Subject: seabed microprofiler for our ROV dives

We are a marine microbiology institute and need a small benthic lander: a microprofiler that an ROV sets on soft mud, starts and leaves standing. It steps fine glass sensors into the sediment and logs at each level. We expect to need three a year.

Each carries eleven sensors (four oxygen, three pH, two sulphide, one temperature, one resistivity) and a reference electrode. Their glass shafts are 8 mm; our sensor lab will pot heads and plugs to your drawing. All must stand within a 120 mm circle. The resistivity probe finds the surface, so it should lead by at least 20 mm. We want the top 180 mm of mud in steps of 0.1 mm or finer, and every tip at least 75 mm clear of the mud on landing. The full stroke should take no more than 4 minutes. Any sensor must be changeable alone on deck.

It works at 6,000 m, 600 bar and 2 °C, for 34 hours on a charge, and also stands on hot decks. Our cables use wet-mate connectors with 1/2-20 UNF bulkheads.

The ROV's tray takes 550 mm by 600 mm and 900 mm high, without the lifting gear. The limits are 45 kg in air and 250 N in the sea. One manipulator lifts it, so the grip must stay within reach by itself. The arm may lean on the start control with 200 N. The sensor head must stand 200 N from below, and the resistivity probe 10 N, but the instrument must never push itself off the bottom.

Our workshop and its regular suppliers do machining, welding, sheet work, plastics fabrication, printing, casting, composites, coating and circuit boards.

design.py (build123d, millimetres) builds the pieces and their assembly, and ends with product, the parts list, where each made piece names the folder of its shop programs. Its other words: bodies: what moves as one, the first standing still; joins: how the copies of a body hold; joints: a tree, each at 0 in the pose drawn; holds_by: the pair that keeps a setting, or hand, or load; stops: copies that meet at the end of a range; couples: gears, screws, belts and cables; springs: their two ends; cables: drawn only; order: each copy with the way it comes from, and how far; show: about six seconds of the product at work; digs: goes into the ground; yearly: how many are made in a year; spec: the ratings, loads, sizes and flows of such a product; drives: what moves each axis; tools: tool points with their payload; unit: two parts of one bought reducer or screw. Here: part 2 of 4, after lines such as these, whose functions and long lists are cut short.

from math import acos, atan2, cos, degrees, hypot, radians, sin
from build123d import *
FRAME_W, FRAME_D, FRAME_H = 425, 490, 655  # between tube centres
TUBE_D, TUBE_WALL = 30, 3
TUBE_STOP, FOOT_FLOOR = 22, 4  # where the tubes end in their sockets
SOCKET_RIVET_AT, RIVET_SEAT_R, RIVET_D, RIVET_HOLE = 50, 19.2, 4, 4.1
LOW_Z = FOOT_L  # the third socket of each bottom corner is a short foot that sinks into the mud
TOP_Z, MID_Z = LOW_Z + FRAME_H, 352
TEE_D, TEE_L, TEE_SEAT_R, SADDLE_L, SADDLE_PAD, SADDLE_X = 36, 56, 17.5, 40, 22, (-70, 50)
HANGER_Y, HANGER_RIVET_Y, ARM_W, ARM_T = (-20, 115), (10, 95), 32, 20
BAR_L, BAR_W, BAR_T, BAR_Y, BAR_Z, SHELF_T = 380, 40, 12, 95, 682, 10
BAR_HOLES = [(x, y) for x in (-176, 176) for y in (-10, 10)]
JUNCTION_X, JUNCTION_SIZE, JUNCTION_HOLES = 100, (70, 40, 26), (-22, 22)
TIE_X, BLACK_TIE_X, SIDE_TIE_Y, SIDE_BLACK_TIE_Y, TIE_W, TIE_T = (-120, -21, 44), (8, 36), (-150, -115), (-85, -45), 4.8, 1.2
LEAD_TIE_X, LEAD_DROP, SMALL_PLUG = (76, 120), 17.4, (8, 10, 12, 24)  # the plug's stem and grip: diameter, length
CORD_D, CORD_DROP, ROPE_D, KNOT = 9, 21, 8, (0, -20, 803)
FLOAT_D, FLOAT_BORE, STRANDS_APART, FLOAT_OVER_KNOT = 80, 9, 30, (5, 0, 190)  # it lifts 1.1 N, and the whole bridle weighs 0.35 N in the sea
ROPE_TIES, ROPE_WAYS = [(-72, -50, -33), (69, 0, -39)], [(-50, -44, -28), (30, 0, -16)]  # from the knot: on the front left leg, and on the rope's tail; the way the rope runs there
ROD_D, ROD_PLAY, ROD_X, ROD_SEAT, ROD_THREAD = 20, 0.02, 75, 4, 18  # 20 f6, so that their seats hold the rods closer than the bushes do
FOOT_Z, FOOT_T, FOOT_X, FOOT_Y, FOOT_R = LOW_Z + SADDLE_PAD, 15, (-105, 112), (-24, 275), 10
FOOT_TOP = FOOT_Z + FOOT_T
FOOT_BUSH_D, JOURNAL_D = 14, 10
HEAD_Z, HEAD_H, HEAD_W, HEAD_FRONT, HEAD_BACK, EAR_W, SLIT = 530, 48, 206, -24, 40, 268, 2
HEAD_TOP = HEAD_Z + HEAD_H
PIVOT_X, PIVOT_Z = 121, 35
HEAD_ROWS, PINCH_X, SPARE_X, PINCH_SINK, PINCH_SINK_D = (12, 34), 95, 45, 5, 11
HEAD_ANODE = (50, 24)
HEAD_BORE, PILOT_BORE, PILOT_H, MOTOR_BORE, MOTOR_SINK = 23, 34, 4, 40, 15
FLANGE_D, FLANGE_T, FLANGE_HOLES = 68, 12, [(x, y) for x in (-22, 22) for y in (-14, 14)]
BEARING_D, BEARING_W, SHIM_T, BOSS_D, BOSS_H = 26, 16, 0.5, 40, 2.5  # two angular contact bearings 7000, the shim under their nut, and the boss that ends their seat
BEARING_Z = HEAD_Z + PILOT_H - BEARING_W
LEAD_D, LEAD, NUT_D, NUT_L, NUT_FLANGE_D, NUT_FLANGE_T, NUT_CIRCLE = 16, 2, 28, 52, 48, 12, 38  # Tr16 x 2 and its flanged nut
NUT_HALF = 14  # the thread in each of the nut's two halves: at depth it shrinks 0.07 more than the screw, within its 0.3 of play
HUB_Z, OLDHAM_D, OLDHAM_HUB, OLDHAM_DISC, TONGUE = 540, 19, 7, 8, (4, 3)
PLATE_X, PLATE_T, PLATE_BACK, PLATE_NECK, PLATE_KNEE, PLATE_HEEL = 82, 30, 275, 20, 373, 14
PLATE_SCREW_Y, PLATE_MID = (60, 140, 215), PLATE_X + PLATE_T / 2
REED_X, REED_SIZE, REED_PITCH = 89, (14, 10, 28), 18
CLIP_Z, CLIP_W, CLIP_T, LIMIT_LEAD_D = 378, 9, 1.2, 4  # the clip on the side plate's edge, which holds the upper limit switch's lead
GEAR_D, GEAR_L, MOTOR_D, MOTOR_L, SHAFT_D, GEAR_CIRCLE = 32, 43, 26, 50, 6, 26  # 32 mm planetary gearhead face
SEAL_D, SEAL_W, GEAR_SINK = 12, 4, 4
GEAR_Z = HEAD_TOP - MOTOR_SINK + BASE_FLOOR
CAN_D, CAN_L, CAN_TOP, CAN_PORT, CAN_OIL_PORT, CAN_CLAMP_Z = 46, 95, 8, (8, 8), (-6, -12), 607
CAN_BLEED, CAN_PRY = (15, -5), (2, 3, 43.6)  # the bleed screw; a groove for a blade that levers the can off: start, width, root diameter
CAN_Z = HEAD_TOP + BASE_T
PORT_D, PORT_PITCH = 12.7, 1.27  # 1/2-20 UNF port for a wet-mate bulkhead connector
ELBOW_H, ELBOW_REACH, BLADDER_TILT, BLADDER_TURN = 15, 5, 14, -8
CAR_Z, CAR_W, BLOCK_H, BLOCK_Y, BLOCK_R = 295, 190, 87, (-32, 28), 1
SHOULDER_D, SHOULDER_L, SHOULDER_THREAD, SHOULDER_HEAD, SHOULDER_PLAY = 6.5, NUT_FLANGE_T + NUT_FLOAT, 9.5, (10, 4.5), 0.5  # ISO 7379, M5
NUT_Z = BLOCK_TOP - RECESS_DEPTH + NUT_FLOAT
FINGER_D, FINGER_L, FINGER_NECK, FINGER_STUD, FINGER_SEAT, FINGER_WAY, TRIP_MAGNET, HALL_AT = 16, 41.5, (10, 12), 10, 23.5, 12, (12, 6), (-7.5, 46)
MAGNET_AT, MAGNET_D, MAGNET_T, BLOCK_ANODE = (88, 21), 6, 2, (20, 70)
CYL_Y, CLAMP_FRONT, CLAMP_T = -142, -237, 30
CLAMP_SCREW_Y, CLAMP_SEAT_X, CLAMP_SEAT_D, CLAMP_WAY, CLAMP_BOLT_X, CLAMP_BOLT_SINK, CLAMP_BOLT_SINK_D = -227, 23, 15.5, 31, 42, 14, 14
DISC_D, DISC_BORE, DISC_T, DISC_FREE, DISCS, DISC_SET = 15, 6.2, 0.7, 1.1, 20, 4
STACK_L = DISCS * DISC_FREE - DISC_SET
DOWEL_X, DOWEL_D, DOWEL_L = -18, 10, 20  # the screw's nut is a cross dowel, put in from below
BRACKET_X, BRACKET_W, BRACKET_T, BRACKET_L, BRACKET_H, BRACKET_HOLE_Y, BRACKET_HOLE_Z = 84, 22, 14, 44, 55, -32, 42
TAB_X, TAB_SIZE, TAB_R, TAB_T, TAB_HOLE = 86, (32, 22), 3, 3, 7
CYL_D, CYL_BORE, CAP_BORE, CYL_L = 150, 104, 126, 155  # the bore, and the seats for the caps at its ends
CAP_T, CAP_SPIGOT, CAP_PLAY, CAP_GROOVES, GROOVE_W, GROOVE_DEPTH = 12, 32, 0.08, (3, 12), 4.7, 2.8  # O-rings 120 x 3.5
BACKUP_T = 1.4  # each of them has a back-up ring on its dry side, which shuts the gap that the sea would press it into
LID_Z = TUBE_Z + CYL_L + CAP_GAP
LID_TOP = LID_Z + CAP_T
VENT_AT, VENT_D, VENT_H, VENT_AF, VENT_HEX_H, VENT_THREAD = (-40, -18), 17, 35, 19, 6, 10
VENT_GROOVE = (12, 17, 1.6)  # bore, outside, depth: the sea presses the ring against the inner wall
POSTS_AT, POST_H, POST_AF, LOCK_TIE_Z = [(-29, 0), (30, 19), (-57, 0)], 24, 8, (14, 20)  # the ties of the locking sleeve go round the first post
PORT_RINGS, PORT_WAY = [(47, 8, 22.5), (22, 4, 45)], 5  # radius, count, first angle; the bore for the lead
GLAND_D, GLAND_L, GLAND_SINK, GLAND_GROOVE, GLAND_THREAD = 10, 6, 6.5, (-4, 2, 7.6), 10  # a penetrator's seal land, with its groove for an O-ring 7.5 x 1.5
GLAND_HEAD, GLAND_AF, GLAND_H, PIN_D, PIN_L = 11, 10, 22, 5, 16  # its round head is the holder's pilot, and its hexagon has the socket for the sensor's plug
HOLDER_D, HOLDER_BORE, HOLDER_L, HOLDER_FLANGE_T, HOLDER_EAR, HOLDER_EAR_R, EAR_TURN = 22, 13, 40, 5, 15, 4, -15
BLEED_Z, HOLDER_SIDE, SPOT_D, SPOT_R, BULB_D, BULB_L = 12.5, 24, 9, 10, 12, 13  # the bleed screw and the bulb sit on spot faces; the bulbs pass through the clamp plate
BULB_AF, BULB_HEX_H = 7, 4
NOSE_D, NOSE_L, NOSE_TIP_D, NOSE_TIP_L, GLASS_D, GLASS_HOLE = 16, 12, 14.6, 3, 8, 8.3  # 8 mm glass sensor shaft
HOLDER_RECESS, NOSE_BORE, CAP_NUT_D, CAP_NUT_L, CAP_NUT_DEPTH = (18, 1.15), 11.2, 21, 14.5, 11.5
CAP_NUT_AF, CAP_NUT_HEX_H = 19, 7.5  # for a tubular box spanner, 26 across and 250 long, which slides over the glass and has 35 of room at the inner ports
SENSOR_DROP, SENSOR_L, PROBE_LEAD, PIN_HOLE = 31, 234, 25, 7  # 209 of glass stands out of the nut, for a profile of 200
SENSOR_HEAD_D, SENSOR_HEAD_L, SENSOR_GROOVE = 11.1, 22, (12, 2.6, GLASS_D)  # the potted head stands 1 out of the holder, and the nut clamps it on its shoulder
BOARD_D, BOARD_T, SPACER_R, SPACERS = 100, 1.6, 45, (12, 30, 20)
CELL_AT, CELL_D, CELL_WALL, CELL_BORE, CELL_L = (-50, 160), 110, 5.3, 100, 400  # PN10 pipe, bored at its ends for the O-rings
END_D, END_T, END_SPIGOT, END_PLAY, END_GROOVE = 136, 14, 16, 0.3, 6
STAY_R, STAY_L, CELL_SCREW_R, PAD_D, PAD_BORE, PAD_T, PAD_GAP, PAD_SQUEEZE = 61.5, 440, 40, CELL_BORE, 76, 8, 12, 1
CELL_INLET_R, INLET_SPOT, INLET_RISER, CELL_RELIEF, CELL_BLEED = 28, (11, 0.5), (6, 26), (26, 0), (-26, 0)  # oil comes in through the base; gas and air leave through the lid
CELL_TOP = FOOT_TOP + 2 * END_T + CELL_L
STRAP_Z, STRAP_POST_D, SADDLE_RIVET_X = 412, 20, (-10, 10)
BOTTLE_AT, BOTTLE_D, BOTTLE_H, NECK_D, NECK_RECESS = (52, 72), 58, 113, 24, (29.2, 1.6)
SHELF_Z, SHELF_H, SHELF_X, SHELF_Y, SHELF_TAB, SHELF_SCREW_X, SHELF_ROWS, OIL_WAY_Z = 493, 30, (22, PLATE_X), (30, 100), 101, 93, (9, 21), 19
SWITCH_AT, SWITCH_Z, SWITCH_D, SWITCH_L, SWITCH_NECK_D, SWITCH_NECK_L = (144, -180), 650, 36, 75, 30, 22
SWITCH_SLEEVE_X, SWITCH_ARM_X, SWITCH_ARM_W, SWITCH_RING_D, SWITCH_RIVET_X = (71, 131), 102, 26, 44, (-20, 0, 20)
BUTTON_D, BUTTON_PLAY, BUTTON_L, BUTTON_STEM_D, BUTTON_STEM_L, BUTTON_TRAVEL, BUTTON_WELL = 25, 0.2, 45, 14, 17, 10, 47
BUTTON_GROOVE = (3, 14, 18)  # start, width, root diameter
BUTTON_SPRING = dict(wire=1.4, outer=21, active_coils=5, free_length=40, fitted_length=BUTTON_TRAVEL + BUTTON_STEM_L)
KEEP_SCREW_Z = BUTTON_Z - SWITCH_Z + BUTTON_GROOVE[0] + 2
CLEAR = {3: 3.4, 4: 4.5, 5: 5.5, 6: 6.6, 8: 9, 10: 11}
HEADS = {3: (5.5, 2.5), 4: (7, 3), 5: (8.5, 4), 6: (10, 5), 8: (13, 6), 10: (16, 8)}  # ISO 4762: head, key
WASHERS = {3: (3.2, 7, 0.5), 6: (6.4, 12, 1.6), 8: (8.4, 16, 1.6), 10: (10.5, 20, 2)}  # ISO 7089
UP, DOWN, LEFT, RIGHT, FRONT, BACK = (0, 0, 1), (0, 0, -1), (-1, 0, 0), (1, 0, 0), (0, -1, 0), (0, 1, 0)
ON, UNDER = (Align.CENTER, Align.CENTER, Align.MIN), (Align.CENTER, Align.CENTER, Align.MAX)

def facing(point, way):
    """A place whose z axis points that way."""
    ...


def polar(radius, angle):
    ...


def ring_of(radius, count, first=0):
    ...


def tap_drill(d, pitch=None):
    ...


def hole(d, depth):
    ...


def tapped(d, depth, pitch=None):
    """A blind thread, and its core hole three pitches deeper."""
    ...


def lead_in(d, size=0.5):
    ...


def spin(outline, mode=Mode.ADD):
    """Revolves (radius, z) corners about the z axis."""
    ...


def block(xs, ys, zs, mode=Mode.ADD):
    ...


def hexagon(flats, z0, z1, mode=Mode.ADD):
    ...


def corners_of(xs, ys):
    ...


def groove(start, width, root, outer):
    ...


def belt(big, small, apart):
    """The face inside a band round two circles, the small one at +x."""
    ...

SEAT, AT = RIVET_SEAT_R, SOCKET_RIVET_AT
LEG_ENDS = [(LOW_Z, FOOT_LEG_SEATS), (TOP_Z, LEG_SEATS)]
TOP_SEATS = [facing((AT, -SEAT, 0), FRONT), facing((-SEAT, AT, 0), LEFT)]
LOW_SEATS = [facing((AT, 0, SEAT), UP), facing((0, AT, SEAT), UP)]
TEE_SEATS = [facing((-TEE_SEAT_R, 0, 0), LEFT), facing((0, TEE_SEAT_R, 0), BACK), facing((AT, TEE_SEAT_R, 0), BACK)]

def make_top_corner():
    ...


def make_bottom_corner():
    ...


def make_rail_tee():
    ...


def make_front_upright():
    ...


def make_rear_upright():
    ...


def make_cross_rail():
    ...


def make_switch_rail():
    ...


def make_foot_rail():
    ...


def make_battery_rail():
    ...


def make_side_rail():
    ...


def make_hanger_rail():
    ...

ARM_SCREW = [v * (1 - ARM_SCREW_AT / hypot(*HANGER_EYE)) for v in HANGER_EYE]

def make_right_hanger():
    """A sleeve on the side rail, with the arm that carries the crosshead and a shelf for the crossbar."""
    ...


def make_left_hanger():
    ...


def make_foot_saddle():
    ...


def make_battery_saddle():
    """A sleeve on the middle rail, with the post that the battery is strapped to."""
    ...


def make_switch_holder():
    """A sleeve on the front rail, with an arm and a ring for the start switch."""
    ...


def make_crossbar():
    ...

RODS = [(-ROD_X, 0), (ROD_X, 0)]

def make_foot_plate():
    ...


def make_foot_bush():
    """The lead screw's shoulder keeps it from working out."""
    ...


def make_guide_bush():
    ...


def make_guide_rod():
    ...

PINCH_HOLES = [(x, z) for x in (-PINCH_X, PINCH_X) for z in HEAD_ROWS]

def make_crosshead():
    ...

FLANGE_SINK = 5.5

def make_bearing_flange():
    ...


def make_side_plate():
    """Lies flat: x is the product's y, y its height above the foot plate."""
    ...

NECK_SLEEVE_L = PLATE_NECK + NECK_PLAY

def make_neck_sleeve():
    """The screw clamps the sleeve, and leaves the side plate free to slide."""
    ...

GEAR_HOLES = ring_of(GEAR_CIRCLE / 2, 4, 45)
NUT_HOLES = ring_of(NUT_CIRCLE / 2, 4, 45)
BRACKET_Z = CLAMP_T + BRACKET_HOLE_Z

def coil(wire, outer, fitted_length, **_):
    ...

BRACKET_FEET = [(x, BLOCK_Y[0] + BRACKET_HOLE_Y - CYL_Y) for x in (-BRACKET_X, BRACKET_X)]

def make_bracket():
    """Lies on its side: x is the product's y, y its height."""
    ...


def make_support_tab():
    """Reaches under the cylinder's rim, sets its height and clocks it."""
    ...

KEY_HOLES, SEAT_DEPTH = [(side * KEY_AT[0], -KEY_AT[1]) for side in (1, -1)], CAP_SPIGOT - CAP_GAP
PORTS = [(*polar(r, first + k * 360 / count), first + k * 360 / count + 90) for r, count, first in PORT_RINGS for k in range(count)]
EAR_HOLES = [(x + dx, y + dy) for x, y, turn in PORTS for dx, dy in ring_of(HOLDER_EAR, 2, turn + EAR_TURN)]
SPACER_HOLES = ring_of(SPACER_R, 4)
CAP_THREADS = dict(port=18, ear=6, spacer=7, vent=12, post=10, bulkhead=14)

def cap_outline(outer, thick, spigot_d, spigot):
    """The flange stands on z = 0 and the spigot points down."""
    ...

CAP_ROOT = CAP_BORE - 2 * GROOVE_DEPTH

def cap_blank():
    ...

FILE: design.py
def make_lid():
    with BuildPart() as lid:
        cap_blank()
        with Locations((0, 0, CAP_T)):
            hole(PORT_D, CAP_THREADS["bulkhead"])
            hole(tap_drill(PORT_D, PORT_PITCH), CAP_T + CAP_SPIGOT)
        with Locations((*VENT_AT, CAP_T)):
            hole(10, CAP_THREADS["vent"])
            hole(tap_drill(10, 1), CAP_T + CAP_SPIGOT)
        with BuildSketch(Plane.XY.offset(CAP_T)), Locations(VENT_AT):
            Circle(VENT_GROOVE[1] / 2)
            Circle(VENT_GROOVE[0] / 2, mode=Mode.SUBTRACT)
        extrude(amount=-VENT_GROOVE[2], mode=Mode.SUBTRACT)
        with Locations(*[(x, y, CAP_T) for x, y in POSTS_AT]):
            tapped(5, CAP_THREADS["post"])
    return lid.part


def make_sensor_cap():
    """Eleven sensor ports, and one for the reference electrode."""
    with BuildPart() as cap:
        cap_blank()
        with Locations(*[(x, y, CAP_T) for x, y, _ in PORTS]):
            hole(GLAND_D, GLAND_SINK)
            lead_in(GLAND_D)
            tapped(8, CAP_THREADS["port"])
            hole(PORT_WAY, CAP_T + CAP_SPIGOT)
        with Locations(*[(x, y, CAP_T) for x, y in EAR_HOLES]):
            tapped(3, CAP_THREADS["ear"])
        with Locations(*[(x, y, CAP_T) for x, y in KEY_HOLES]):
            hole(4, CAP_T)
        with Locations(*[facing((x, y, -CAP_SPIGOT), DOWN) for x, y in SPACER_HOLES]):
            tapped(3, CAP_THREADS["spacer"])
    return cap.part


VENT_CORNER_R = 11
VENT_OUTLINE = [(0, -VENT_THREAD), (4.2, -VENT_THREAD), (5, 0.8 - VENT_THREAD), (5, 0), (VENT_CORNER_R, 0), (VENT_CORNER_R, VENT_HEX_H), (VENT_D / 2, VENT_HEX_H), (VENT_D / 2, VENT_H - 1), (VENT_D / 2 - 1, VENT_H), (0, VENT_H)]
VENT_RELIEF = (-2, 2, 8.6)


def make_vent_plug():
    with BuildPart() as plug:
        spin(VENT_OUTLINE)
        groove(*VENT_RELIEF, 10)
        hexagon(VENT_AF, -VENT_THREAD, VENT_H, Mode.INTERSECT)
    return plug.part


HOLDER_END, HOLDER_DEPTH = HOLDER_L + NOSE_L, SENSOR_DROP - 3
HOLDER_OUTLINE = [(HOLDER_BORE / 2, HOLDER_RECESS[1]), (HOLDER_RECESS[0] / 2, HOLDER_RECESS[1]), (HOLDER_RECESS[0] / 2, 0), (HOLDER_EAR + HOLDER_EAR_R + 0.5, 0), (HOLDER_EAR + HOLDER_EAR_R + 0.5, HOLDER_FLANGE_T),
                  (HOLDER_D / 2, HOLDER_FLANGE_T), (HOLDER_D / 2, HOLDER_L), (NOSE_D / 2, HOLDER_L), (NOSE_D / 2, HOLDER_END - NOSE_TIP_L - 0.7), (NOSE_TIP_D / 2, HOLDER_END - NOSE_TIP_L), (NOSE_TIP_D / 2, HOLDER_END),
                  (NOSE_BORE / 2 + 0.5, HOLDER_END), (NOSE_BORE / 2, HOLDER_END - 1.5), (NOSE_BORE / 2, SENSOR_DROP),
                  (PIN_HOLE / 2, SENSOR_DROP), (PIN_HOLE / 2, HOLDER_DEPTH), (HOLDER_BORE / 2, HOLDER_DEPTH)]
NOSE_RELIEF = (HOLDER_L, 2, NOSE_TIP_D)
HOLDER_WAIST_R, HOLDER_EARS = HOLDER_D / 2 + 0.5, ring_of(HOLDER_EAR, 2, EAR_TURN)
SIDE_PORTS = [(3, BLEED_Z), (5, HOLDER_SIDE)]  # thread and place: the bleed screw at the top of the chamber, and the bulb at its foot
BLEED_SEAT, BULB_SEAT = [facing((0, -SPOT_R, z), FRONT) for _, z in SIDE_PORTS]


def make_sensor_holder():
    """Oil-filled; the flange lies on z = 0 and the nose points up."""
    one_ear = belt(HOLDER_WAIST_R, HOLDER_EAR_R, HOLDER_EAR)
    with BuildPart() as holder:
        spin(HOLDER_OUTLINE)
        groove(*NOSE_RELIEF, NOSE_D)
        with BuildSketch():
            add(one_ear, rotation=EAR_TURN)
            add(one_ear, rotation=EAR_TURN + 180)
        extrude(amount=HOLDER_END, mode=Mode.INTERSECT)
        with Locations(*[(x, y, HOLDER_FLANGE_T) for x, y in HOLDER_EARS]):
            hole(CLEAR[3], HOLDER_FLANGE_T)
        for d, z in SIDE_PORTS:
            with Locations(facing((0, -HOLDER_D / 2, z), FRONT)):
                hole(SPOT_D, HOLDER_D / 2 - SPOT_R)
                hole(d, HOLDER_D / 2)
    return holder.part


CAP_NUT_THREAD = CAP_NUT_DEPTH - NOSE_TIP_L + 0.5
CAP_NUT_OUTLINE = [(NOSE_D / 2, 0), (CAP_NUT_D / 2, 0), (CAP_NUT_D / 2, CAP_NUT_L - 1.5), (CAP_NUT_D / 2 - 1.5, CAP_NUT_L), (GLASS_HOLE / 2, CAP_NUT_L), (GLASS_HOLE / 2, CAP_NUT_DEPTH),
                   (tap_drill(NOSE_D, 1) / 2, CAP_NUT_DEPTH), (tap_drill(NOSE_D, 1) / 2, CAP_NUT_THREAD), (NOSE_D / 2, CAP_NUT_THREAD)]


def make_sensor_nut():
    """Clamps the sensor's head in the holder."""
    with BuildPart() as nut:
        spin(CAP_NUT_OUTLINE)
        with BuildSketch(Plane.XY.offset(CAP_NUT_L)):
            Circle(CAP_NUT_D)
            RegularPolygon(CAP_NUT_AF / 2, 6, major_radius=False, mode=Mode.SUBTRACT)
        extrude(amount=-CAP_NUT_HEX_H, mode=Mode.SUBTRACT)
    return nut.part


# the sockets of the boards; over each of the two that lead upward, the next board has a slot that its plug goes through
AMP_OUT, LOGGER_IN, LOGGER_OUT, DRIVE_IN = (-28, -28), (-28, -9), (28, -28), (27, -9)
DRIVE_SOCKETS = dict(battery=(-26, 24), motor=(-29, -21), signals=(0, 34))
PLUG_SLOT, PLUG_H, BOARD_HOLE_D = (27, 8), 15, 3.2
# on top of the amplifier board: a coaxial jack off a corner of an amplifier for each of the nine microsensors, then the sockets of temperature, surface probe and reference
AMPLIFIERS, JACK_OFFSET = dict(oxygen=(6, -30), sulphide=(-17, 27), pH=(22, 18)), (15, 4)
INPUTS = [*[("oxygen", x, y) for x, y in ((1, 1), (1, -1), (-1, -1), (-1, 1))], ("sulphide", -1, 1), ("sulphide", 1, 1), ("pH", -1, 1), ("pH", 1, 1), ("pH", 1, -1)]
SENSOR_SOCKETS = [*[(AMPLIFIERS[kind][0] + x * JACK_OFFSET[0], AMPLIFIERS[kind][1] + y * JACK_OFFSET[1]) for kind, x, y in INPUTS], (-4, -16), (-17, 2), (4, 14)]
ANODE_SOCKET = (30, -14)  # the counter electrodes of the oxygen and sulphide sensors
# the leads stand up through open notches in that board's rim, so it is screwed down first and plugged from above
NOTCH_W, NOTCH_R, NOTCHES = 6, 47.5, (-22.5, -67.5, -112.5, 157.5, 112.5, 67.5)
LEAD_NOTCHES = (0, 1, 2, 2, 3, 4, 5, 5, 0, 1, 3, 4)  # the notch that each port's lead takes


def along_rim(point):
    return degrees(atan2(point[1], point[0])) + 90


def round_board(slot_at=None, notches=()):
    with BuildPart() as board:
        with BuildSketch():
            Circle(BOARD_D / 2)
            with Locations(*SPACER_HOLES):
                Circle(BOARD_HOLE_D / 2, mode=Mode.SUBTRACT)
            if slot_at:
                with Locations(slot_at):
                    SlotOverall(*PLUG_SLOT, rotation=along_rim(slot_at), mode=Mode.SUBTRACT)
            for angle in notches:
                SlotCenterPoint(polar(BOARD_D / 2, angle), polar(NOTCH_R, angle), NOTCH_W, mode=Mode.SUBTRACT)
        extrude(amount=BOARD_T)
    return board.part


def make_amplifier_board():
    return round_board(notches=NOTCHES)


def make_logger_board():
    return round_board(AMP_OUT)


def make_drive_board():
    return round_board(LOGGER_OUT)


# ================================================================ battery
END_OUTLINE = cap_outline(END_D, END_T, CELL_BORE - END_PLAY, END_SPIGOT)
END_CUT = (-END_GROOVE - GROOVE_W, GROOVE_W, CELL_BORE - 2 * GROOVE_DEPTH)
STAY_HOLES, BASE_THREAD = ring_of(STAY_R, 4, 45), 17
PIPE_END = [(CELL_D / 2 - CELL_WALL, END_SPIGOT + 2), (CELL_BORE / 2, END_SPIGOT + 2), (CELL_BORE / 2, 2.5), (CELL_BORE / 2 + 1, 0), (CELL_D / 2, 0)]
PIPE_OUTLINE = [*PIPE_END, *[(r, CELL_L - z) for r, z in reversed(PIPE_END)]]


def make_battery_tube():
    with BuildPart() as tube:
        spin(PIPE_OUTLINE)
    return tube.part


def make_battery_base():
    with BuildPart() as base:
        spin(END_OUTLINE)
        groove(*END_CUT, CELL_BORE)
        with Locations(*[(x, y, END_T) for x, y in STAY_HOLES]):
            hole(6, END_T)
        with Locations(*[(x, y, END_T) for x, y in ring_of(CELL_SCREW_R, 3)]):
            tapped(6, BASE_THREAD)
        with Locations(facing((0, END_D / 2, END_T / 2), BACK)):
            hole(*INLET_SPOT)
            hole(6, CAP_THREADS["post"])
            hole(tap_drill(6), END_D / 2 - CELL_INLET_R)
        with Locations(facing((0, CELL_INLET_R, -END_SPIGOT), DOWN)):
            hole(*INLET_RISER)
    return base.part


def make_battery_lid():
    with BuildPart() as lid:
        spin(END_OUTLINE)
        groove(*END_CUT, CELL_BORE)
        with Locations(*[(x, y, END_T) for x, y in STAY_HOLES]):
            hole(CLEAR[6], END_T)
        with Locations((0, 0, END_T)):
            hole(PORT_D, CAP_THREADS["bulkhead"])
            hole(tap_drill(PORT_D, PORT_PITCH), END_T + END_SPIGOT)
        with Locations((*CELL_RELIEF, END_T)):
            hole(10, CAP_THREADS["vent"])
            hole(tap_drill(10, 1), END_T + END_SPIGOT)
        with Locations((*CELL_BLEED, END_T)):
            hole(6, CAP_THREADS["post"])
            hole(tap_drill(6), END_T + END_SPIGOT)
    return lid.part


def make_cell_pad():
    """An open ring that is stuck to the pack and centres it in the pipe; oil and gas pass through its gap to the space round the pack."""
    with BuildPart() as pad:
        spin(corners_of((PAD_BORE / 2, PAD_D / 2), (0, PAD_T)))
        block((0, PAD_D), (-PAD_GAP / 2, PAD_GAP / 2), (0, PAD_T), Mode.SUBTRACT)
    return pad.part


SHELF_OUTLINE = [(SHELF_X[0], SHELF_Y[0]), (SHELF_TAB, SHELF_Y[0]), (SHELF_TAB, HEAD_BACK), (SHELF_X[1] - 6, HEAD_BACK), (SHELF_X[1] - 6, SHELF_Y[1]), (SHELF_X[0], SHELF_Y[1])]
NECK_THREAD, NECK_PITCH, SHELF_R, SHELF_SINK = 16, 2, 5, 4


def make_bottle_holder():
    """The compensator bottle screws in from below, neck up. Oil is filled in at the top, and leaves by the side."""
    with BuildPart() as holder:
        with BuildSketch() as plan:
            Polygon(*SHELF_OUTLINE, align=None)
            fillet(plan.vertices().sort_by_distance((*SHELF_OUTLINE[3], 0))[0], SHELF_R)
        extrude(amount=SHELF_H)
        with Locations(facing((*BOTTLE_AT, 0), DOWN)):
            hole(*NECK_RECESS)
            tapped(NECK_D, NECK_THREAD, NECK_PITCH)
        with Locations((*BOTTLE_AT, SHELF_H)):
            hole(6, SHELF_H)
        with Locations(facing((SHELF_X[0], BOTTLE_AT[1], OIL_WAY_Z), LEFT)):
            hole(6, CAP_THREADS["post"])
            hole(tap_drill(6), BOTTLE_AT[0] - SHELF_X[0] - 5)
        with Locations(*[facing((SHELF_SCREW_X, SHELF_Y[0], z), FRONT) for z in SHELF_ROWS]):
            hole(CLEAR[4], HEAD_BACK - SHELF_Y[0])
            hole(8.5, SHELF_SINK)
    return holder.part


# ================================================================ start switch
WELL_Z = SWITCH_L - BUTTON_WELL
NECK_SHORT = 0.3  # so that the sensor's shoulder clamps the holder's ring
SWITCH_OUTLINE = [(0, NECK_SHORT), (SWITCH_NECK_D / 2 - 0.5, NECK_SHORT), (SWITCH_NECK_D / 2, NECK_SHORT + 0.5), (SWITCH_NECK_D / 2, SWITCH_NECK_L), (SWITCH_D / 2, SWITCH_NECK_L), (SWITCH_D / 2, SWITCH_L - 1), (SWITCH_D / 2 - 1, SWITCH_L),
                  (BUTTON_D / 2 + 0.5, SWITCH_L), (BUTTON_D / 2, SWITCH_L - 0.5), (BUTTON_D / 2, WELL_Z), (0, WELL_Z)]
BUTTON_R = (BUTTON_D - BUTTON_PLAY) / 2
BUTTON_OUTLINE = [(0, MAGNET_T - BUTTON_STEM_L), (MAGNET_D / 2 + 0.05, MAGNET_T - BUTTON_STEM_L), (MAGNET_D / 2 + 0.05, -BUTTON_STEM_L), (BUTTON_STEM_D / 2, -BUTTON_STEM_L), (BUTTON_STEM_D / 2, 0),
                  (BUTTON_R - 0.5, 0), (BUTTON_R, 0.5), (BUTTON_R, BUTTON_L - 1), (BUTTON_R - 1, BUTTON_L), (0, BUTTON_L)]
FLOOD_Z = WELL_Z + 4


def make_switch_body():
    with BuildPart() as body:
        spin(SWITCH_OUTLINE)
        with Locations(facing((0, 0, NECK_SHORT), DOWN)):
            hole(12, WELL_Z)
        with Locations(facing((0, SWITCH_D / 2, KEEP_SCREW_Z), BACK)):
            hole(4, SWITCH_D / 2)
        with Locations(facing((0, SWITCH_D / 2, FLOOD_Z), BACK)):
            hole(4, SWITCH_D / 2)
    return body.part


def make_start_button():
    with BuildPart() as button:
        spin(BUTTON_OUTLINE)
        groove(*BUTTON_GROOVE, BUTTON_D)
    return button.part


def make_button_spring():
    return coil(**BUTTON_SPRING)


# ================================================================ bought parts
def turned(*outline):
    with BuildPart() as part:
        spin(outline)
    return part.part


def stepped(z, *steps):
    """A round part that starts at z and rises by (diameter, length) steps."""
    outline = [(0, z)]
    for d, length in steps:
        outline += [(d / 2, z), (d / 2, z + length)]
        z += length
    return [*outline, (0, z)]


def ring(bore, outer, height):
    return turned(*corners_of((bore / 2, outer / 2), (0, height)))


def shank(d, length):
    return [(0, -length), (0.4 * d, -length), (d / 2, 0.1 * d - length), (d / 2, 0)]


def cap_screw(d, length):
    head, key = HEADS[d]
    with BuildPart() as screw:
        spin([*shank(d, length), (head / 2, 0), (head / 2, 0.9 * d), (head / 2 - 0.1 * d, d), (0, d)])
        hexagon(key, 0.45 * d, d, Mode.SUBTRACT)
    return screw.part


def hex_bolt(d, length, flats, high):
    with BuildPart() as bolt:
        spin([*shank(d, length), (0, 0)])
        hexagon(flats, 0, high)
    return bolt.part


def tapping_screw(d, length, head, high):
    with BuildPart() as screw:
        spin([(0, -length), (0.1 * d, -length), (d / 2, 0.8 * d - length), (d / 2, 0), (head / 2, 0), (head / 2, 0.55 * high), (0.32 * head, high), (0, high)])
        with Locations((0, 0, high)):
            Box(0.5 * head, 0.1 * head, high, mode=Mode.SUBTRACT)
            Box(0.1 * head, 0.5 * head, high, mode=Mode.SUBTRACT)
    return screw.part


def blind_rivet(seat_r):
    """As set: the head on the socket, the upset end inside the tube."""
    r, grip = RIVET_D / 2, seat_r - TUBE_D / 2 + TUBE_WALL
    return turned((1, -grip - 3.5), (r, -grip - 3.5), (2.9, -grip - 2), (2.9, -grip - 0.4), (r, -grip - 0.2), (r, 0), (RIVET_D, 0), (RIVET_D, 0.5), (r, 1.3), (1, 1.3))


def set_screw(d, length):
    with BuildPart() as screw:
        spin([*shank(d, length), (0, 0)])
        hexagon(d / 2, -d / 2, 0, Mode.SUBTRACT)
    return screw.part


def make_shoulder_screw():
    """The origin is under the shoulder."""
    with BuildPart() as screw:
        spin([*shank(5, SHOULDER_THREAD), *stepped(0, (SHOULDER_D, SHOULDER_L), SHOULDER_HEAD)[1:]])
        hexagon(3, SHOULDER_L + 2, SHOULDER_L + SHOULDER_HEAD[1], Mode.SUBTRACT)
    return screw.part


def make_cross_dowel():
    """Its thread runs along x; the slot in its lower end turns it into line."""
    with BuildPart() as dowel:
        Cylinder(DOWEL_D / 2, DOWEL_L)
        Cylinder(3, DOWEL_D + 2, rotation=(0, 90, 0), mode=Mode.SUBTRACT)
        with Locations((0, 0, -DOWEL_L / 2)):
            Box(DOWEL_D + 2, 1.5, 2, align=ON, mode=Mode.SUBTRACT)
    return dowel.part


def make_disc_stack():
    """Pairs of discs, rim to rim, as fitted."""
    r, R, pair, land = DISC_BORE / 2, DISC_D / 2, 2 * STACK_L / DISCS, 0.6
    rise, starts = pair / 2 - DISC_T, [k * pair for k in range(DISCS // 2)]
    outside = [corner for z in starts for corner in ((r + land, z), (R, z + rise), (R, z + pair - rise))]
    inside = [corner for z in starts for corner in ((r, z + DISC_T), (R - land, z + pair / 2), (r, z + pair - DISC_T))]
    return turned((r, 0), *outside, (r + land, STACK_L), (r, STACK_L), *reversed(inside))


def hex_nut(d, flats, high, collar=0):
    with BuildPart() as nut:
        hexagon(flats, 0, high)
        if collar:
            Cylinder(0.47 * flats, high + collar, align=ON)
        Cylinder(d / 2, high + collar, align=ON, mode=Mode.SUBTRACT)
    return nut.part


def o_ring(bore, cord):
    with BuildPart() as seal:
        Torus((bore + cord) / 2, cord / 2)
    return seal.part


def spacer(d, flats, length, stud):
    """Hexagon pillar, with a stud below and a thread above."""
    with BuildPart() as pillar:
        hexagon(flats, 0, length)
        Cylinder(d / 2, stud, align=UNDER)
        with Locations((0, 0, length)):
            hole(d, stud + 2)
    return pillar.part


FLAT = 0.5  # on both shafts, for the coupling's set screws
SCREW_END = HUB_Z + OLDHAM_HUB - 0.5
MOTOR_HUB_Z = HUB_Z + 2 * OLDHAM_HUB + OLDHAM_DISC


def make_lead_screw():
    low = FOOT_TOP + 4
    with BuildPart() as screw:
        spin(stepped(FOOT_Z + 1, (JOURNAL_D, low - FOOT_Z - 1), (LEAD_D, BEARING_Z - 4 - low), (14, 4), (JOURNAL_D, HUB_Z - BEARING_Z), (8, SCREW_END - HUB_Z)))
        block((-4, 4), (4 - FLAT, 4), (HUB_Z, SCREW_END), Mode.SUBTRACT)
    return screw.part


def make_lead_nut():
    # two threaded halves, keyed together and sprung apart, drawn as one
    with BuildPart() as nut:
        spin([(LEAD_D / 2, -NUT_L), (NUT_D / 2, -NUT_L), (NUT_D / 2, 0), (NUT_FLANGE_D / 2, 0), (NUT_FLANGE_D / 2, NUT_FLANGE_T), (LEAD_D / 2, NUT_FLANGE_T)])
        spin(corners_of((0, LEAD_D / 2 + 1), (NUT_HALF - NUT_L, NUT_FLANGE_T - NUT_HALF)), Mode.SUBTRACT)
        with Locations(*[(x, y, NUT_FLANGE_T) for x, y in NUT_HOLES]):
            hole(SHOULDER_D + SHOULDER_PLAY, NUT_FLANGE_T)
        block((-NUT_D / 2, NUT_D / 2), (-NUT_FLANGE_D / 2, -FINGER_SEAT), (0, NUT_FLANGE_T), Mode.SUBTRACT)
        with Locations(facing((0, -FINGER_SEAT, NUT_FLANGE_T / 2), FRONT)):
            hole(5, FINGER_STUD + 2)
    return nut.part


def oldham_hub(bore):
    with BuildPart() as hub:
        Cylinder(OLDHAM_D / 2, OLDHAM_HUB + TONGUE[1], align=ON)
        for side in (-1, 1):
            with Locations((0, side * (OLDHAM_D + TONGUE[0]) / 2, OLDHAM_HUB)):
                Box(OLDHAM_D, OLDHAM_D, TONGUE[1], align=ON, mode=Mode.SUBTRACT)
        Cylinder(bore / 2, OLDHAM_HUB, align=ON, mode=Mode.SUBTRACT)
        with Locations(facing((0, OLDHAM_D / 2, OLDHAM_HUB / 2), BACK)):
            hole(3, OLDHAM_D / 2)
    return hub.part


def make_oldham_disc():
    with BuildPart() as disc:
        Cylinder(OLDHAM_D / 2, OLDHAM_DISC, align=ON)
        Box(OLDHAM_D, TONGUE[0], TONGUE[1] + 0.3, align=ON, mode=Mode.SUBTRACT)
        with Locations((0, 0, OLDHAM_DISC)):
            Box(TONGUE[0], OLDHAM_D, TONGUE[1] + 0.3, align=UNDER, mode=Mode.SUBTRACT)
    return disc.part


def make_gearmotor():
    with BuildPart() as motor:
        spin(stepped(0, (GEAR_D, GEAR_L), (MOTOR_D, MOTOR_L)))
        Cylinder(SHAFT_D / 2 + 0.02, 16, align=ON, mode=Mode.SUBTRACT)
        with Locations(*[facing((x, y, 0), DOWN) for x, y in GEAR_HOLES]):
            hole(3, 6)
    return motor.part


def make_gearmotor_shaft():
    end = MOTOR_HUB_Z - OLDHAM_HUB + 0.5 - GEAR_Z
    with BuildPart() as shaft:
        spin(stepped(end, (SHAFT_D, 16 - end)))
        block((SHAFT_D / 2 - FLAT, SHAFT_D), (-3, 3), (end, end + OLDHAM_HUB), Mode.SUBTRACT)
    return shaft.part


BARREL_D, BARREL, LOCK_D, PLUG_L, PLUG_TAIL_D = 18, (5, 22), 24, 72, 10  # the locking sleeve's thread on a bulkhead connector


def make_bulkhead():
    return turned(*stepped(-12, (PORT_D, 12), (22, BARREL[0]), (BARREL_D, BARREL[1] - BARREL[0])))


def make_elbow_bulkhead():
    with BuildPart() as elbow:
        spin(stepped(-CAN_TOP + 1, (PORT_D, CAN_TOP - 1), (19.6, ELBOW_H + 11)))
        with Locations(facing((0, 0, ELBOW_H), LEFT)):
            Cylinder(BARREL_D / 2, ELBOW_REACH + BARREL[1], align=ON)
    return elbow.part


def make_plug():
    return turned((0, BARREL[1]), (8.7, BARREL[1]), (8.7, 50), (6.2, 50), (6.2, 58), (PLUG_TAIL_D / 2, PLUG_L - 4), (PLUG_TAIL_D / 2, PLUG_L), (0, PLUG_L))

def make_locking_sleeve():
    with BuildPart() as sleeve:
        spin([(BARREL_D / 2, BARREL[0]), (LOCK_D / 2, BARREL[0]), (LOCK_D / 2, 38), (15, 41), (15, 54), (14, 55), (6.5, 55), (6.5, 50), (BARREL_D / 2, 50)])
        with Locations((0, 0, 39)), PolarLocations(16.5, 8):
            Cylinder(3.5, 16, align=ON, mode=Mode.SUBTRACT)
    return sleeve.part


NIPPLE_H, NIPPLE_L, HOSE_D, HOSE_STOP = 7, 14, 6, 6


def make_hose_nipple():
    """The hose goes in to a stop, and a collet grips it."""
    with BuildPart() as nipple:
        spin([(0, -7), (3, -7), (3, 0), (4.8, 0), (4.8, HOSE_STOP + 12), (0, HOSE_STOP + 12)])
        hexagon(10, 0, 5)
        with Locations((0, 0, HOSE_STOP + 12)):
            hole(HOSE_D + 0.1, 12)
            hole(3, HOSE_STOP + 19)
    return nipple.part


BANJO_D, BANJO_H = 11, 12


def make_elbow_nipple():
    """A banjo eye: it stands still while its bolt is screwed in."""
    barb = Location((0, 0, NIPPLE_H), (0, 90 - BLADDER_TILT, 0))
    with BuildPart() as nipple:
        Cylinder(BANJO_D / 2, BANJO_H, align=ON)
        with Locations(barb):
            Cylinder(2.9, NIPPLE_L, align=ON)
            with Locations((0, 0, NIPPLE_L)):
                Cone(3.4, 2.9, 3, align=UNDER)
            Cylinder(1.4, NIPPLE_L, align=ON, mode=Mode.SUBTRACT)
        spin(stepped(0, (6.1, NIPPLE_H - 2.5), (8.5, 5), (6.1, BANJO_H - NIPPLE_H - 2.5)), Mode.SUBTRACT)
    return nipple.part


def make_banjo_bolt():
    with BuildPart() as bolt:
        add(cap_screw(6, BANJO_H + 7))
        with Locations((0, 0, NIPPLE_H - BANJO_H)):
            Cylinder(1.25, 8, rotation=(0, 90, 0), mode=Mode.SUBTRACT)
        with Locations((0, 0, NIPPLE_H - BANJO_H + 2)):
            hole(3, NIPPLE_H + 9)
    return bolt.part


def make_relief_valve():
    with BuildPart() as valve:
        spin(stepped(-9, (10, 9), (14, 20)))
        hexagon(17, 0, 6)
        with Locations(facing((0, 0, -9), DOWN)):
            hole(5, 12)
    return valve.part


def bulb(neck, start, d, length, wall):
    """A rubber bulb along z, with its open neck at start."""
    with BuildPart() as rubber:
        with BuildSketch(Plane.XZ) as section:
            for inset, mode in ((0, Mode.ADD), (wall, Mode.SUBTRACT)):
                r, R, top = neck / 2 + wall - inset, d / 2 - inset, start + length - inset
                with BuildLine():
                    Polyline((0, top), (0, start), (r, start), (r, start + 0.15 * length), (R, start + 0.5 * length), (R, top - R))
                    RadiusArc((R, top - R), (0, top), -R)
                make_face(mode=mode)
        revolve(section.sketch, Axis.Z)
    return rubber.part


def make_motor_bladder():
    return bulb(5.7, 7, 28, 62, 1.5)


def make_sensor_bladder():
    """A small rubber bulb on an M5 stem with a hexagon."""
    rubber = bulb(3, BULB_HEX_H, BULB_D, BULB_L, 1.2)
    with BuildPart() as bladder:
        hexagon(BULB_AF, 0, BULB_HEX_H)
        Cylinder(2.5, 3.5, align=UNDER)
        Cylinder(1.5, 2 * BULB_HEX_H, mode=Mode.SUBTRACT)
        add(rubber)
    return bladder.part


def make_penetrator():
    with BuildPart() as gland:
        spin(stepped(-GLAND_L - GLAND_THREAD, (8, GLAND_THREAD), (GLAND_D - 0.05, GLAND_L), (HOLDER_BORE - 0.1, GLAND_HEAD)))
        groove(*GLAND_GROOVE, GLAND_D)
        hexagon(GLAND_AF, GLAND_HEAD, GLAND_H)
        with Locations((0, 0, GLAND_H)):
            hole(PIN_D, GLAND_H + PIN_L - SENSOR_DROP + 1)
            lead_in(PIN_D)
    return gland.part


def sensor(*glass):
    """Glass of that outline in a potted head, which begins at z = 0 and has the plug behind it."""
    with BuildPart() as probe:
        spin([*shank(PIN_D, PIN_L), (SENSOR_HEAD_D / 2, 0), (SENSOR_HEAD_D / 2, SENSOR_HEAD_L), (GLASS_D / 2, SENSOR_HEAD_L), *glass, (0, glass[-1][1])])
        groove(*SENSOR_GROOVE, SENSOR_HEAD_D)
    return probe.part


def needle(length, tip):
    """A glass shaft, drawn out to a fine tip."""
    return sensor((GLASS_D / 2, 0.55 * length), (1.2, 0.7 * length), (0.5, 0.85 * length), (tip / 2, length))


def make_reed_switch():
    with BuildPart() as switch:
        Box(*REED_SIZE)
        with Locations(*[facing((0, -REED_SIZE[1] / 2, z), FRONT) for z in (-REED_PITCH / 2, REED_PITCH / 2)]):
            hole(3.2, REED_SIZE[1])
            hole(6.2, 3)
    return switch.part


CLIP_R = LIMIT_LEAD_D / 2 + CLIP_T


def make_lead_clip():
    """A P-clip; the origin is under its screw, and the lead runs along z."""
    with BuildPart() as clip:
        block((REED_X - PLATE_MID, CLIP_W / 2), (-2 * CLIP_T, 0), (-CLIP_W / 2, CLIP_W / 2))
        with Locations((REED_X - PLATE_MID, -CLIP_R, 0)):
            Cylinder(CLIP_R, CLIP_W)
            Cylinder(LIMIT_LEAD_D / 2, CLIP_W, mode=Mode.SUBTRACT)
        with Locations(facing((0, 0, 0), BACK)):
            hole(3.2, 2 * CLIP_T)
    return clip.part


START_TAIL, START_STEM = 114, 20  # its contact sees 6 mT with the button down, and 1 mT with it up


def make_start_sensor():
    """A potted reed contact in a threaded stem, with a moulded boot."""
    return turned((0, START_STEM), (6, START_STEM), (6, 0), (20, 0), (20, -18), (15, -32), (14.5, -82), (11, -91), (7, -93), (6.5, -START_TAIL), (0, -START_TAIL))


JUNCTION_SOCKETS = [facing((x, way[1] * JUNCTION_SIZE[1] / 2, -JUNCTION_SIZE[2] / 2), way) for x, way in ((15, FRONT), (12, BACK), (-12, BACK))]  # start, upper limit, lower limit
DECK_SOCKET = facing((0, 0, -JUNCTION_SIZE[2]), DOWN)  # for the serial lead to a computer on deck


def make_junction():
    with BuildPart() as box:
        Box(*JUNCTION_SIZE, align=UNDER)
        fillet(box.edges().filter_by(Axis.Z), 4)
        with Locations(*[(x, 0, 0) for x in JUNCTION_HOLES]):
            hole(5, 10)
        with Locations(*JUNCTION_SOCKETS, DECK_SOCKET):
            hole(*SMALL_PLUG[:2])
    return box.part


def make_bottle():
    R, r = BOTTLE_D / 2, NECK_D / 2
    return turned((r - 2.5, -12), (r, -12), (r, 0), (R - 8, 0), (R, 8), (R, BOTTLE_H - 4), (R - 4, BOTTLE_H), (0, BOTTLE_H),
                  (0, BOTTLE_H - 1), (R - 4.5, BOTTLE_H - 1), (R - 1, BOTTLE_H - 4.5), (R - 1, 8.5), (R - 8.5, 1.5), (r - 2.5, 1.5))


def band(big, small, apart, width, thick, lock_angle, lock):
    """A strap round one circle or two, with its lock: length, height."""
    faces = [belt(big + t, small + t, apart) for t in (thick, 0)] if apart else [Circle(big + t) for t in (thick, 0)]
    with BuildPart() as strap:
        extrude(faces[0], width / 2, both=True)
        with Locations(Rot(0, 0, lock_angle) * Pos(big + lock[1] / 2, 0, 0)):
            Box(lock[1], lock[0], width + 1)
            if width > TIE_W:  # the worm screw of a hose clamp
                with Locations(facing((1, 0, 0), BACK)):
                    Cylinder(4, lock[0] / 2 + 8, align=ON)
        extrude(faces[1], width, both=True, mode=Mode.SUBTRACT)
    return strap.part


KNOT_H, KNOT_R = 46, 19


def make_bridle_knot():
    with BuildPart() as knot:
        Cylinder(KNOT_R - 6, KNOT_H)
        for z, radius, tilt in ((-16, 11, (8, 0, 0)), (-6, KNOT_R - 4, (0, 14, 0)), (5, KNOT_R - 4, (0, 14, 0)), (16, 12, (-8, 6, 0))):
            with Locations((0, 0, z)):
                Torus(radius, ROPE_D / 2 + 0.5, rotation=tilt)
    return knot.part


def make_bridle_float():
    """The lifting loop runs up through one bore and down through the other, so the rope carries the load."""
    with BuildPart() as ball:
        Sphere(FLOAT_D / 2, rotation=(0, 0, 90))
        with Locations((-STRANDS_APART / 2, 0, 0), (STRANDS_APART / 2, 0, 0)):
            Cylinder(FLOAT_BORE / 2, FLOAT_D, mode=Mode.SUBTRACT)
    return ball.part


# ================================================================ places
CORNERS = [(-1, -1, 0), (1, -1, 90), (1, 1, 180), (-1, 1, 270)]  # front left, then anticlockwise


def at_corners(z):
    return [Location((sx * FRAME_W / 2, sy * FRAME_D / 2, z), (0, 0, turn)) for sx, sy, turn in CORNERS]


def upward(points, z):
    return [Pos(x, y, z) for x, y in points]


def downward(points, z):
    return [facing((x, y, z), DOWN) for x, y in points]


FLIP, ON_WASHER = Rot(180, 0, 0), Pos(0, 0, WASHERS[6][2])
TEES = [Pos(-FRAME_W / 2, FRAME_D / 2, MID_Z), Pos(FRAME_W / 2, FRAME_D / 2, MID_Z) * Rot(0, 180, 0)]
SADDLES = [(x, FRAME_D / 2) for x in SADDLE_X]
BAR_BOLTS = [(x, BAR_Y + y) for x, y in BAR_HOLES]
PIVOTS = [facing((x, SLIT / 2 - ARM_T, HEAD_Z + PIVOT_Z), FRONT) for x in (-PIVOT_X, PIVOT_X)]
NECK_SEATS = [facing((PLATE_MID, HEAD_BACK + NECK_SLEEVE_L, HEAD_Z + z), BACK) for z in HEAD_ROWS]
ANODES, ANODE_L = [Pos(*HEAD_ANODE, HEAD_TOP), facing((CAR_W / 2, BLOCK_ANODE[0], CAR_Z + BLOCK_ANODE[1]), RIGHT)], 21
GEAR_SEATS = downward(GEAR_HOLES, HEAD_TOP - MOTOR_SINK + GEAR_SINK)
ELBOW = Pos(*CAN_PORT, CAN_Z + CAN_L)
OIL_ELBOW = Pos(*CAN_OIL_PORT, CAN_Z + CAN_L) * Rot(0, 0, BLADDER_TURN)
BLADDER = OIL_ELBOW * Location((0, 0, NIPPLE_H), (0, 90 - BLADDER_TILT, 0))
AXIS = Pos(0, CYL_Y, 0)
FINGER = facing((0, -FINGER_SEAT, NUT_Z + NUT_FLANGE_T / 2), FRONT)
TABS = [AXIS * Pos(TAB_X - TAB_HOLE, 0, CAR_Z - TAB_T), AXIS * Pos(TAB_HOLE - TAB_X, 0, CAR_Z) * Rot(0, 180, 0)]
CLAMP_SEAT = facing((CLAMP_SEAT_X, CLAMP_SCREW_Y, CAR_Z + CLAMP_T / 2), RIGHT)
BRACKET_SEATS = [facing((x, BLOCK_Y[0] - BRACKET_T, CAR_Z + BRACKET_Z), FRONT) for x in (-BRACKET_X, BRACKET_X)]
FOOT_SEATS = [AXIS * place for place in upward(BRACKET_FEET, CAR_Z + CLAMP_T + BRACKET_T)]
TAB_SEATS = [Pos(x, CYL_Y, CAR_Z + CLAMP_T) for x in (TAB_X, -TAB_X)]
LID, CAP = AXIS * Pos(0, 0, LID_Z), AXIS * Pos(0, 0, CAR_Z + CAP_T) * FLIP
HOLDERS = [CAP * Location((x, y, CAP_T), (0, 0, turn)) for x, y, turn in PORTS]
EAR_SEATS = [place * Pos(x, y, HOLDER_FLANGE_T) for place in HOLDERS for x, y in HOLDER_EARS]
BLEED_SEATS = [*[place * BLEED_SEAT for place in HOLDERS], Pos(*CAN_BLEED, CAN_Z + CAN_L)]
SENSORS = [place * Pos(0, 0, SENSOR_DROP) for place in HOLDERS]
CELL = Pos(*CELL_AT, 0)
CELL_BASE, CELL_LID = CELL * Pos(0, 0, FOOT_TOP + END_T) * FLIP, CELL * Pos(0, 0, CELL_TOP - END_T)
SOCKETS = [AXIS * Pos(0, 0, LID_TOP), CELL * Pos(0, 0, CELL_TOP), ELBOW * facing((-ELBOW_REACH, 0, ELBOW_H), LEFT)]
OIL_PLUGS = [CELL * Pos(*CELL_BLEED, CELL_TOP), Pos(*BOTTLE_AT, SHELF_Z + SHELF_H)]
NIPPLES = [CELL_BASE * facing((0, END_D / 2 - INLET_SPOT[1], END_T / 2), BACK), facing((SHELF_X[0], BOTTLE_AT[1], SHELF_Z + OIL_WAY_Z), LEFT)]
SWITCH_PLUGS = [Pos(JUNCTION_X, BAR_Y, BAR_Z) * place for place in JUNCTION_SOCKETS]
ON_MIDDLE_RAIL = lambda x: Location(Plane((x, FRAME_D / 2, MID_Z), FRONT, RIGHT))
ON_FRONT_RAIL = lambda x: Location(Plane((x, -FRAME_D / 2, TOP_Z), DOWN, RIGHT))
ON_LEFT_RAIL = lambda y: Location(Plane((-FRAME_W / 2, y, TOP_Z), DOWN, BACK))
FLOAT = Pos(KNOT) * Pos(FLOAT_OVER_KNOT)
TIED_ROPES = [Pos(KNOT) * Location(Plane(at, Vector(way).cross(Vector(UP)), way)) for at, way in zip(ROPE_TIES, ROPE_WAYS)]

if __name__ == "__main__":
    top_corner, bottom_corner, tee, saddle = make_top_corner(), make_bottom_corner(), make_rail_tee(), make_foot_saddle()
    front_upright, rear_upright, cross_rail, side_rail, hanger_rail = make_front_upright(), make_rear_upright(), make_cross_rail(), make_side_rail(), make_hanger_rail()
    rod, bush, bracket, tab, holder, sensor_nut = make_guide_rod(), make_guide_bush(), make_bracket(), make_support_tab(), make_sensor_holder(), make_sensor_nut()
    rivet, tee_rivet, reed_screw, shelf_screw = blind_rivet(SEAT), blind_rivet(TEE_SEAT_R), tapping_screw(2.9, 19, 5.6, 2.4), tapping_screw(4.2, 19, 8, 3.4)
    screws = {size: cap_screw(*size) for size in [(3, 4), (3, 8), (3, 10), (4, 8), (4, 10), (4, 12), (4, 16), (5, 16), (5, 20), (6, 8), (6, 25), (6, 30), (6, 35), (6, 45), (6, 70), (8, 25), (8, 65), (10, 40)]}
    washers = {d: ring(*size) for d, size in WASHERS.items()}
    lock_nut, rod_bolt, anode_bolt, hub_screw = hex_nut(6, 10, 5.2, 1.8), hex_bolt(8, 16, 13, 5.3), hex_bolt(6, 30, 10, 4), set_screw(3, 5)
    rod_washer, anode, magnet = ring(8.4, 24, 2), ring(6.4, 14, ANODE_L), turned(*stepped(0, (MAGNET_D, MAGNET_T)))
    cap_ring, end_ring, holder_ring, glass_ring = o_ring(120, 3.5), o_ring(94, 3.5), o_ring(15, 1.5), o_ring(7.5, 2)
    backup_ring = ring(CAP_ROOT, CAP_BORE, BACKUP_T)  # without its scarf cut
    gland_ring, neck_sleeve, neck_washer, pad = o_ring(7.5, 1.5), make_neck_sleeve(), ring(6.4, 18, WASHERS[6][2]), make_cell_pad()
    bulkhead, plug, sleeve, nipple, reed, bladder, penetrator = make_bulkhead(), make_plug(), make_locking_sleeve(), make_hose_nipple(), make_reed_switch(), make_sensor_bladder(), make_penetrator()
    microsensor, stay, post = needle(SENSOR_L, 0.1), turned(*stepped(-STAY_L, (6, STAY_L))), spacer(5, POST_AF, POST_H, 8)
    low_spacer, tall_spacer, board_spacer = [spacer(3, 5.5, length, 6) for length in SPACERS]
    shoulder_screw, arm_screw, rope_tie = make_shoulder_screw(), tapping_screw(4.2, 13, 8, 3.4), band(ROPE_D / 2, 0, 0, 2.5, 1, 270, (4, 4))
    cable_tie, rail_tie = band(TUBE_D / 2, CORD_D / 2 + 1.5, CORD_DROP, TIE_W, TIE_T, 180, (7, 5)), band(TUBE_D / 2, 0, 0, TIE_W, TIE_T, 110, (7, 5))
    lead_tie, switch_plug = band(TUBE_D / 2, 2.4, LEAD_DROP, TIE_W, TIE_T, 180, (7, 5)), turned(*stepped(-SMALL_PLUG[1], SMALL_PLUG[:2], SMALL_PLUG[2:]))
    lock_tie = band(LOCK_D / 2, POST_AF / 2 / cos(radians(30)), hypot(*POSTS_AT[0]), TIE_W, TIE_T, 200, (7, 4))

    assembly = Compound(children=[
        *[place * bottom_corner for place in at_corners(LOW_Z)],  # Bottom corner
        *[place * top_corner for place in at_corners(TOP_Z)],  # Top corner
        *[place * front_upright for place in at_corners(FOOT_FLOOR)[:2]],  # Front upright
        *[place * rear_upright for place in at_corners(FOOT_FLOOR)[2:]],  # Rear upright
        Location((0, -FRAME_D / 2, LOW_Z), (-90, 0, 0)) * cross_rail,  # Cross rail-1
        Location((0, FRAME_D / 2, TOP_Z), (0, 0, 180)) * cross_rail,  # Cross rail-2
        Location((0, -FRAME_D / 2, TOP_Z)) * make_switch_rail(),  # Switch rail-1
        Location((0, FRAME_D / 2, LOW_Z), (-90, 0, 0)) * make_foot_rail(),  # Foot rail-1
        Location((0, FRAME_D / 2, MID_Z), (0, 0, 180)) * make_battery_rail(),  # Battery rail-1
        *[Location((x, 0, LOW_Z), (0, 0, 90)) * Rot(-90, 0, 0) * side_rail for x in (-FRAME_W / 2, FRAME_W / 2)],  # Side rail
        Location((-FRAME_W / 2, 0, TOP_Z), (0, 0, -90)) * Rot(0, 180, 0) * hanger_rail,  # Hanger rail-1
        Location((FRAME_W / 2, 0, TOP_Z), (0, 0, 90)) * hanger_rail,  # Hanger rail-2
        *[place * tee for place in TEES],  # Rail tee
        Location((-FRAME_W / 2, 0, TOP_Z)) * make_left_hanger(),  # Left hanger-1
        Location((FRAME_W / 2, 0, TOP_Z)) * make_right_hanger(),  # Right hanger-1
        *[facing((side * (FRAME_W / 2 + ARM_SCREW[0]), SLIT / 2 - ARM_T, TOP_Z + ARM_SCREW[1]), FRONT) * arm_screw for side in (-1, 1)],  # Arm screw
        *[place * saddle for place in upward(SADDLES, LOW_Z)],  # Foot saddle
        Location((CELL_AT[0], FRAME_D / 2, MID_Z)) * make_battery_saddle(),  # Battery saddle-1
        Location((SWITCH_ARM_X, -FRAME_D / 2, TOP_Z)) * make_switch_holder(),  # Switch holder-1
        *[corner * seat * rivet for corner in at_corners(LOW_Z) for seat in LOW_SEATS],  # Low rail rivet
        *[corner * seat * rivet for corner in at_corners(TOP_Z) for seat in TOP_SEATS],  # Top rail rivet
        *[corner * seat * rivet for z, seats in LEG_ENDS for seat in seats for corner in at_corners(z)],  # Upright rivet
        *[place * seat * tee_rivet for place in TEES for seat in TEE_SEATS],  # Tee rivet
        *[facing((side * (FRAME_W / 2 + SEAT), y, TOP_Z), (side, 0, 0)) * rivet for side in (-1, 1) for y in HANGER_RIVET_Y],  # Hanger rivet
        *[facing((CELL_AT[0] + x, FRAME_D / 2 + SEAT, MID_Z), BACK) * rivet for x in SADDLE_RIVET_X],  # Saddle rivet
        *[facing((SWITCH_ARM_X + x, SEAT - FRAME_D / 2, TOP_Z), BACK) * rivet for x in SWITCH_RIVET_X],  # Switch rivet
        Location((0, BAR_Y, BAR_Z)) * make_crossbar(),  # Crossbar-1
        *[place * screws[6, 35] for place in upward(BAR_BOLTS, BAR_Z + BAR_T)],  # Crossbar screw
        *[place * washers[6] for place in downward(BAR_BOLTS, BAR_Z - SHELF_T)],  # Crossbar washer
        *[place * lock_nut for place in downward(BAR_BOLTS, BAR_Z - SHELF_T - WASHERS[6][2])],  # Crossbar nut
        Location((JUNCTION_X, BAR_Y, BAR_Z)) * make_junction(),  # Junction-1
        *[Pos(JUNCTION_X + x, BAR_Y, BAR_Z + BAR_T) * screws[5, 20] for x in JUNCTION_HOLES],  # Junction screw
        *[place * cable_tie for place in map(ON_FRONT_RAIL, TIE_X)],  # Cable tie
        *[place * rail_tie for place in map(ON_LEFT_RAIL, SIDE_TIE_Y)],  # White tie
        *[place * rail_tie for place in [*map(ON_FRONT_RAIL, BLACK_TIE_X), *map(ON_LEFT_RAIL, SIDE_BLACK_TIE_Y)]],  # Black tie
        *[place * lead_tie for place in map(ON_MIDDLE_RAIL, LEAD_TIE_X)],  # Lead tie
        *[place * switch_plug for place in SWITCH_PLUGS],  # Switch plug
        Pos(JUNCTION_X, BAR_Y, BAR_Z) * DECK_SOCKET * switch_plug,  # Deck plug-1
        Location(KNOT) * make_bridle_knot(),  # Bridle knot-1
        FLOAT * make_bridle_float(),  # Bridle float-1
        *[place * rope_tie for place in TIED_ROPES],  # Rope tie

        Location((0, 0, FOOT_Z)) * make_foot_plate(),  # Foot plate-1
        Location((0, 0, FOOT_TOP)) * make_foot_bush(),  # Foot bush-1
        *[place * screws[6, 70] for place in upward(SADDLES, FOOT_TOP)],  # Saddle screw
        *[place * washers[6] for place in downward(SADDLES, LOW_Z - SADDLE_PAD)],  # Saddle washer
        *[place * lock_nut for place in downward(SADDLES, LOW_Z - SADDLE_PAD - WASHERS[6][2])],  # Saddle nut
        *[place * rod for place in upward(RODS, FOOT_TOP - ROD_SEAT)],  # Guide rod
        *[place * screws[8, 25] for place in downward(RODS, FOOT_Z)],  # Rod screw
        *[place * rod_washer for place in upward(RODS, HEAD_TOP)],  # Rod washer
        *[place * rod_bolt for place in upward(RODS, HEAD_TOP + 2)],  # Rod bolt
        Location((0, 0, HEAD_Z)) * make_crosshead(),  # Crosshead-1
        *[facing((x, HEAD_FRONT + PINCH_SINK, HEAD_Z + z), FRONT) * screws[6, 30] for x, z in PINCH_HOLES],  # Pinch screw
        *[place * washers[10] for place in PIVOTS],  # Pivot washer
        *[place * Pos(0, 0, WASHERS[10][2]) * screws[10, 40] for place in PIVOTS],  # Pivot screw
        Location((0, 0, HEAD_Z)) * make_bearing_flange(),  # Bearing flange-1
        *[place * screws[5, 16] for place in downward(FLANGE_HOLES, HEAD_Z - FLANGE_T + FLANGE_SINK)],  # Flange screw
        Location((0, 0, BEARING_Z)) * ring(15.2, BEARING_D, BEARING_W),  # Bearing outer ring-1
        Location((0, 0, BEARING_Z)) * ring(JOURNAL_D, 15.1, BEARING_W),  # Bearing inner ring-1
        Location((0, 0, BEARING_Z + BEARING_W)) * ring(JOURNAL_D + 0.1, 14, SHIM_T),  # Bearing shim-1
        Location((0, 0, BEARING_Z + BEARING_W + SHIM_T)) * hex_nut(10, 16, 5),  # Bearing nut-1
        Location((0, 0, 0)) * make_lead_screw(),  # Lead screw-1
        Location((0, 0, HUB_Z)) * oldham_hub(8),  # Screw hub-1
        Location((0, 0, HUB_Z + OLDHAM_HUB)) * make_oldham_disc(),  # Coupling disc-1
        Location((0, 0, MOTOR_HUB_Z), (180, 0, 90)) * Rot(0, 0, 180) * oldham_hub(SHAFT_D),  # Motor hub-1
        facing((0, 4 - FLAT + 5, HUB_Z + OLDHAM_HUB / 2), BACK) * hub_screw,  # Hub screw-1
        facing((SHAFT_D / 2 - FLAT + 5, 0, MOTOR_HUB_Z - OLDHAM_HUB / 2), RIGHT) * hub_screw,  # Hub screw-2
        Location(Plane((PLATE_X, 0, FOOT_TOP), BACK, RIGHT)) * make_side_plate(),  # Side plate-1
        *[facing((PLATE_MID, y, FOOT_Z), DOWN) * screws[6, 30] for y in PLATE_SCREW_Y],  # Plate screw
        *[place * Pos(0, 0, -NECK_SLEEVE_L) * neck_sleeve for place in NECK_SEATS],  # Neck sleeve
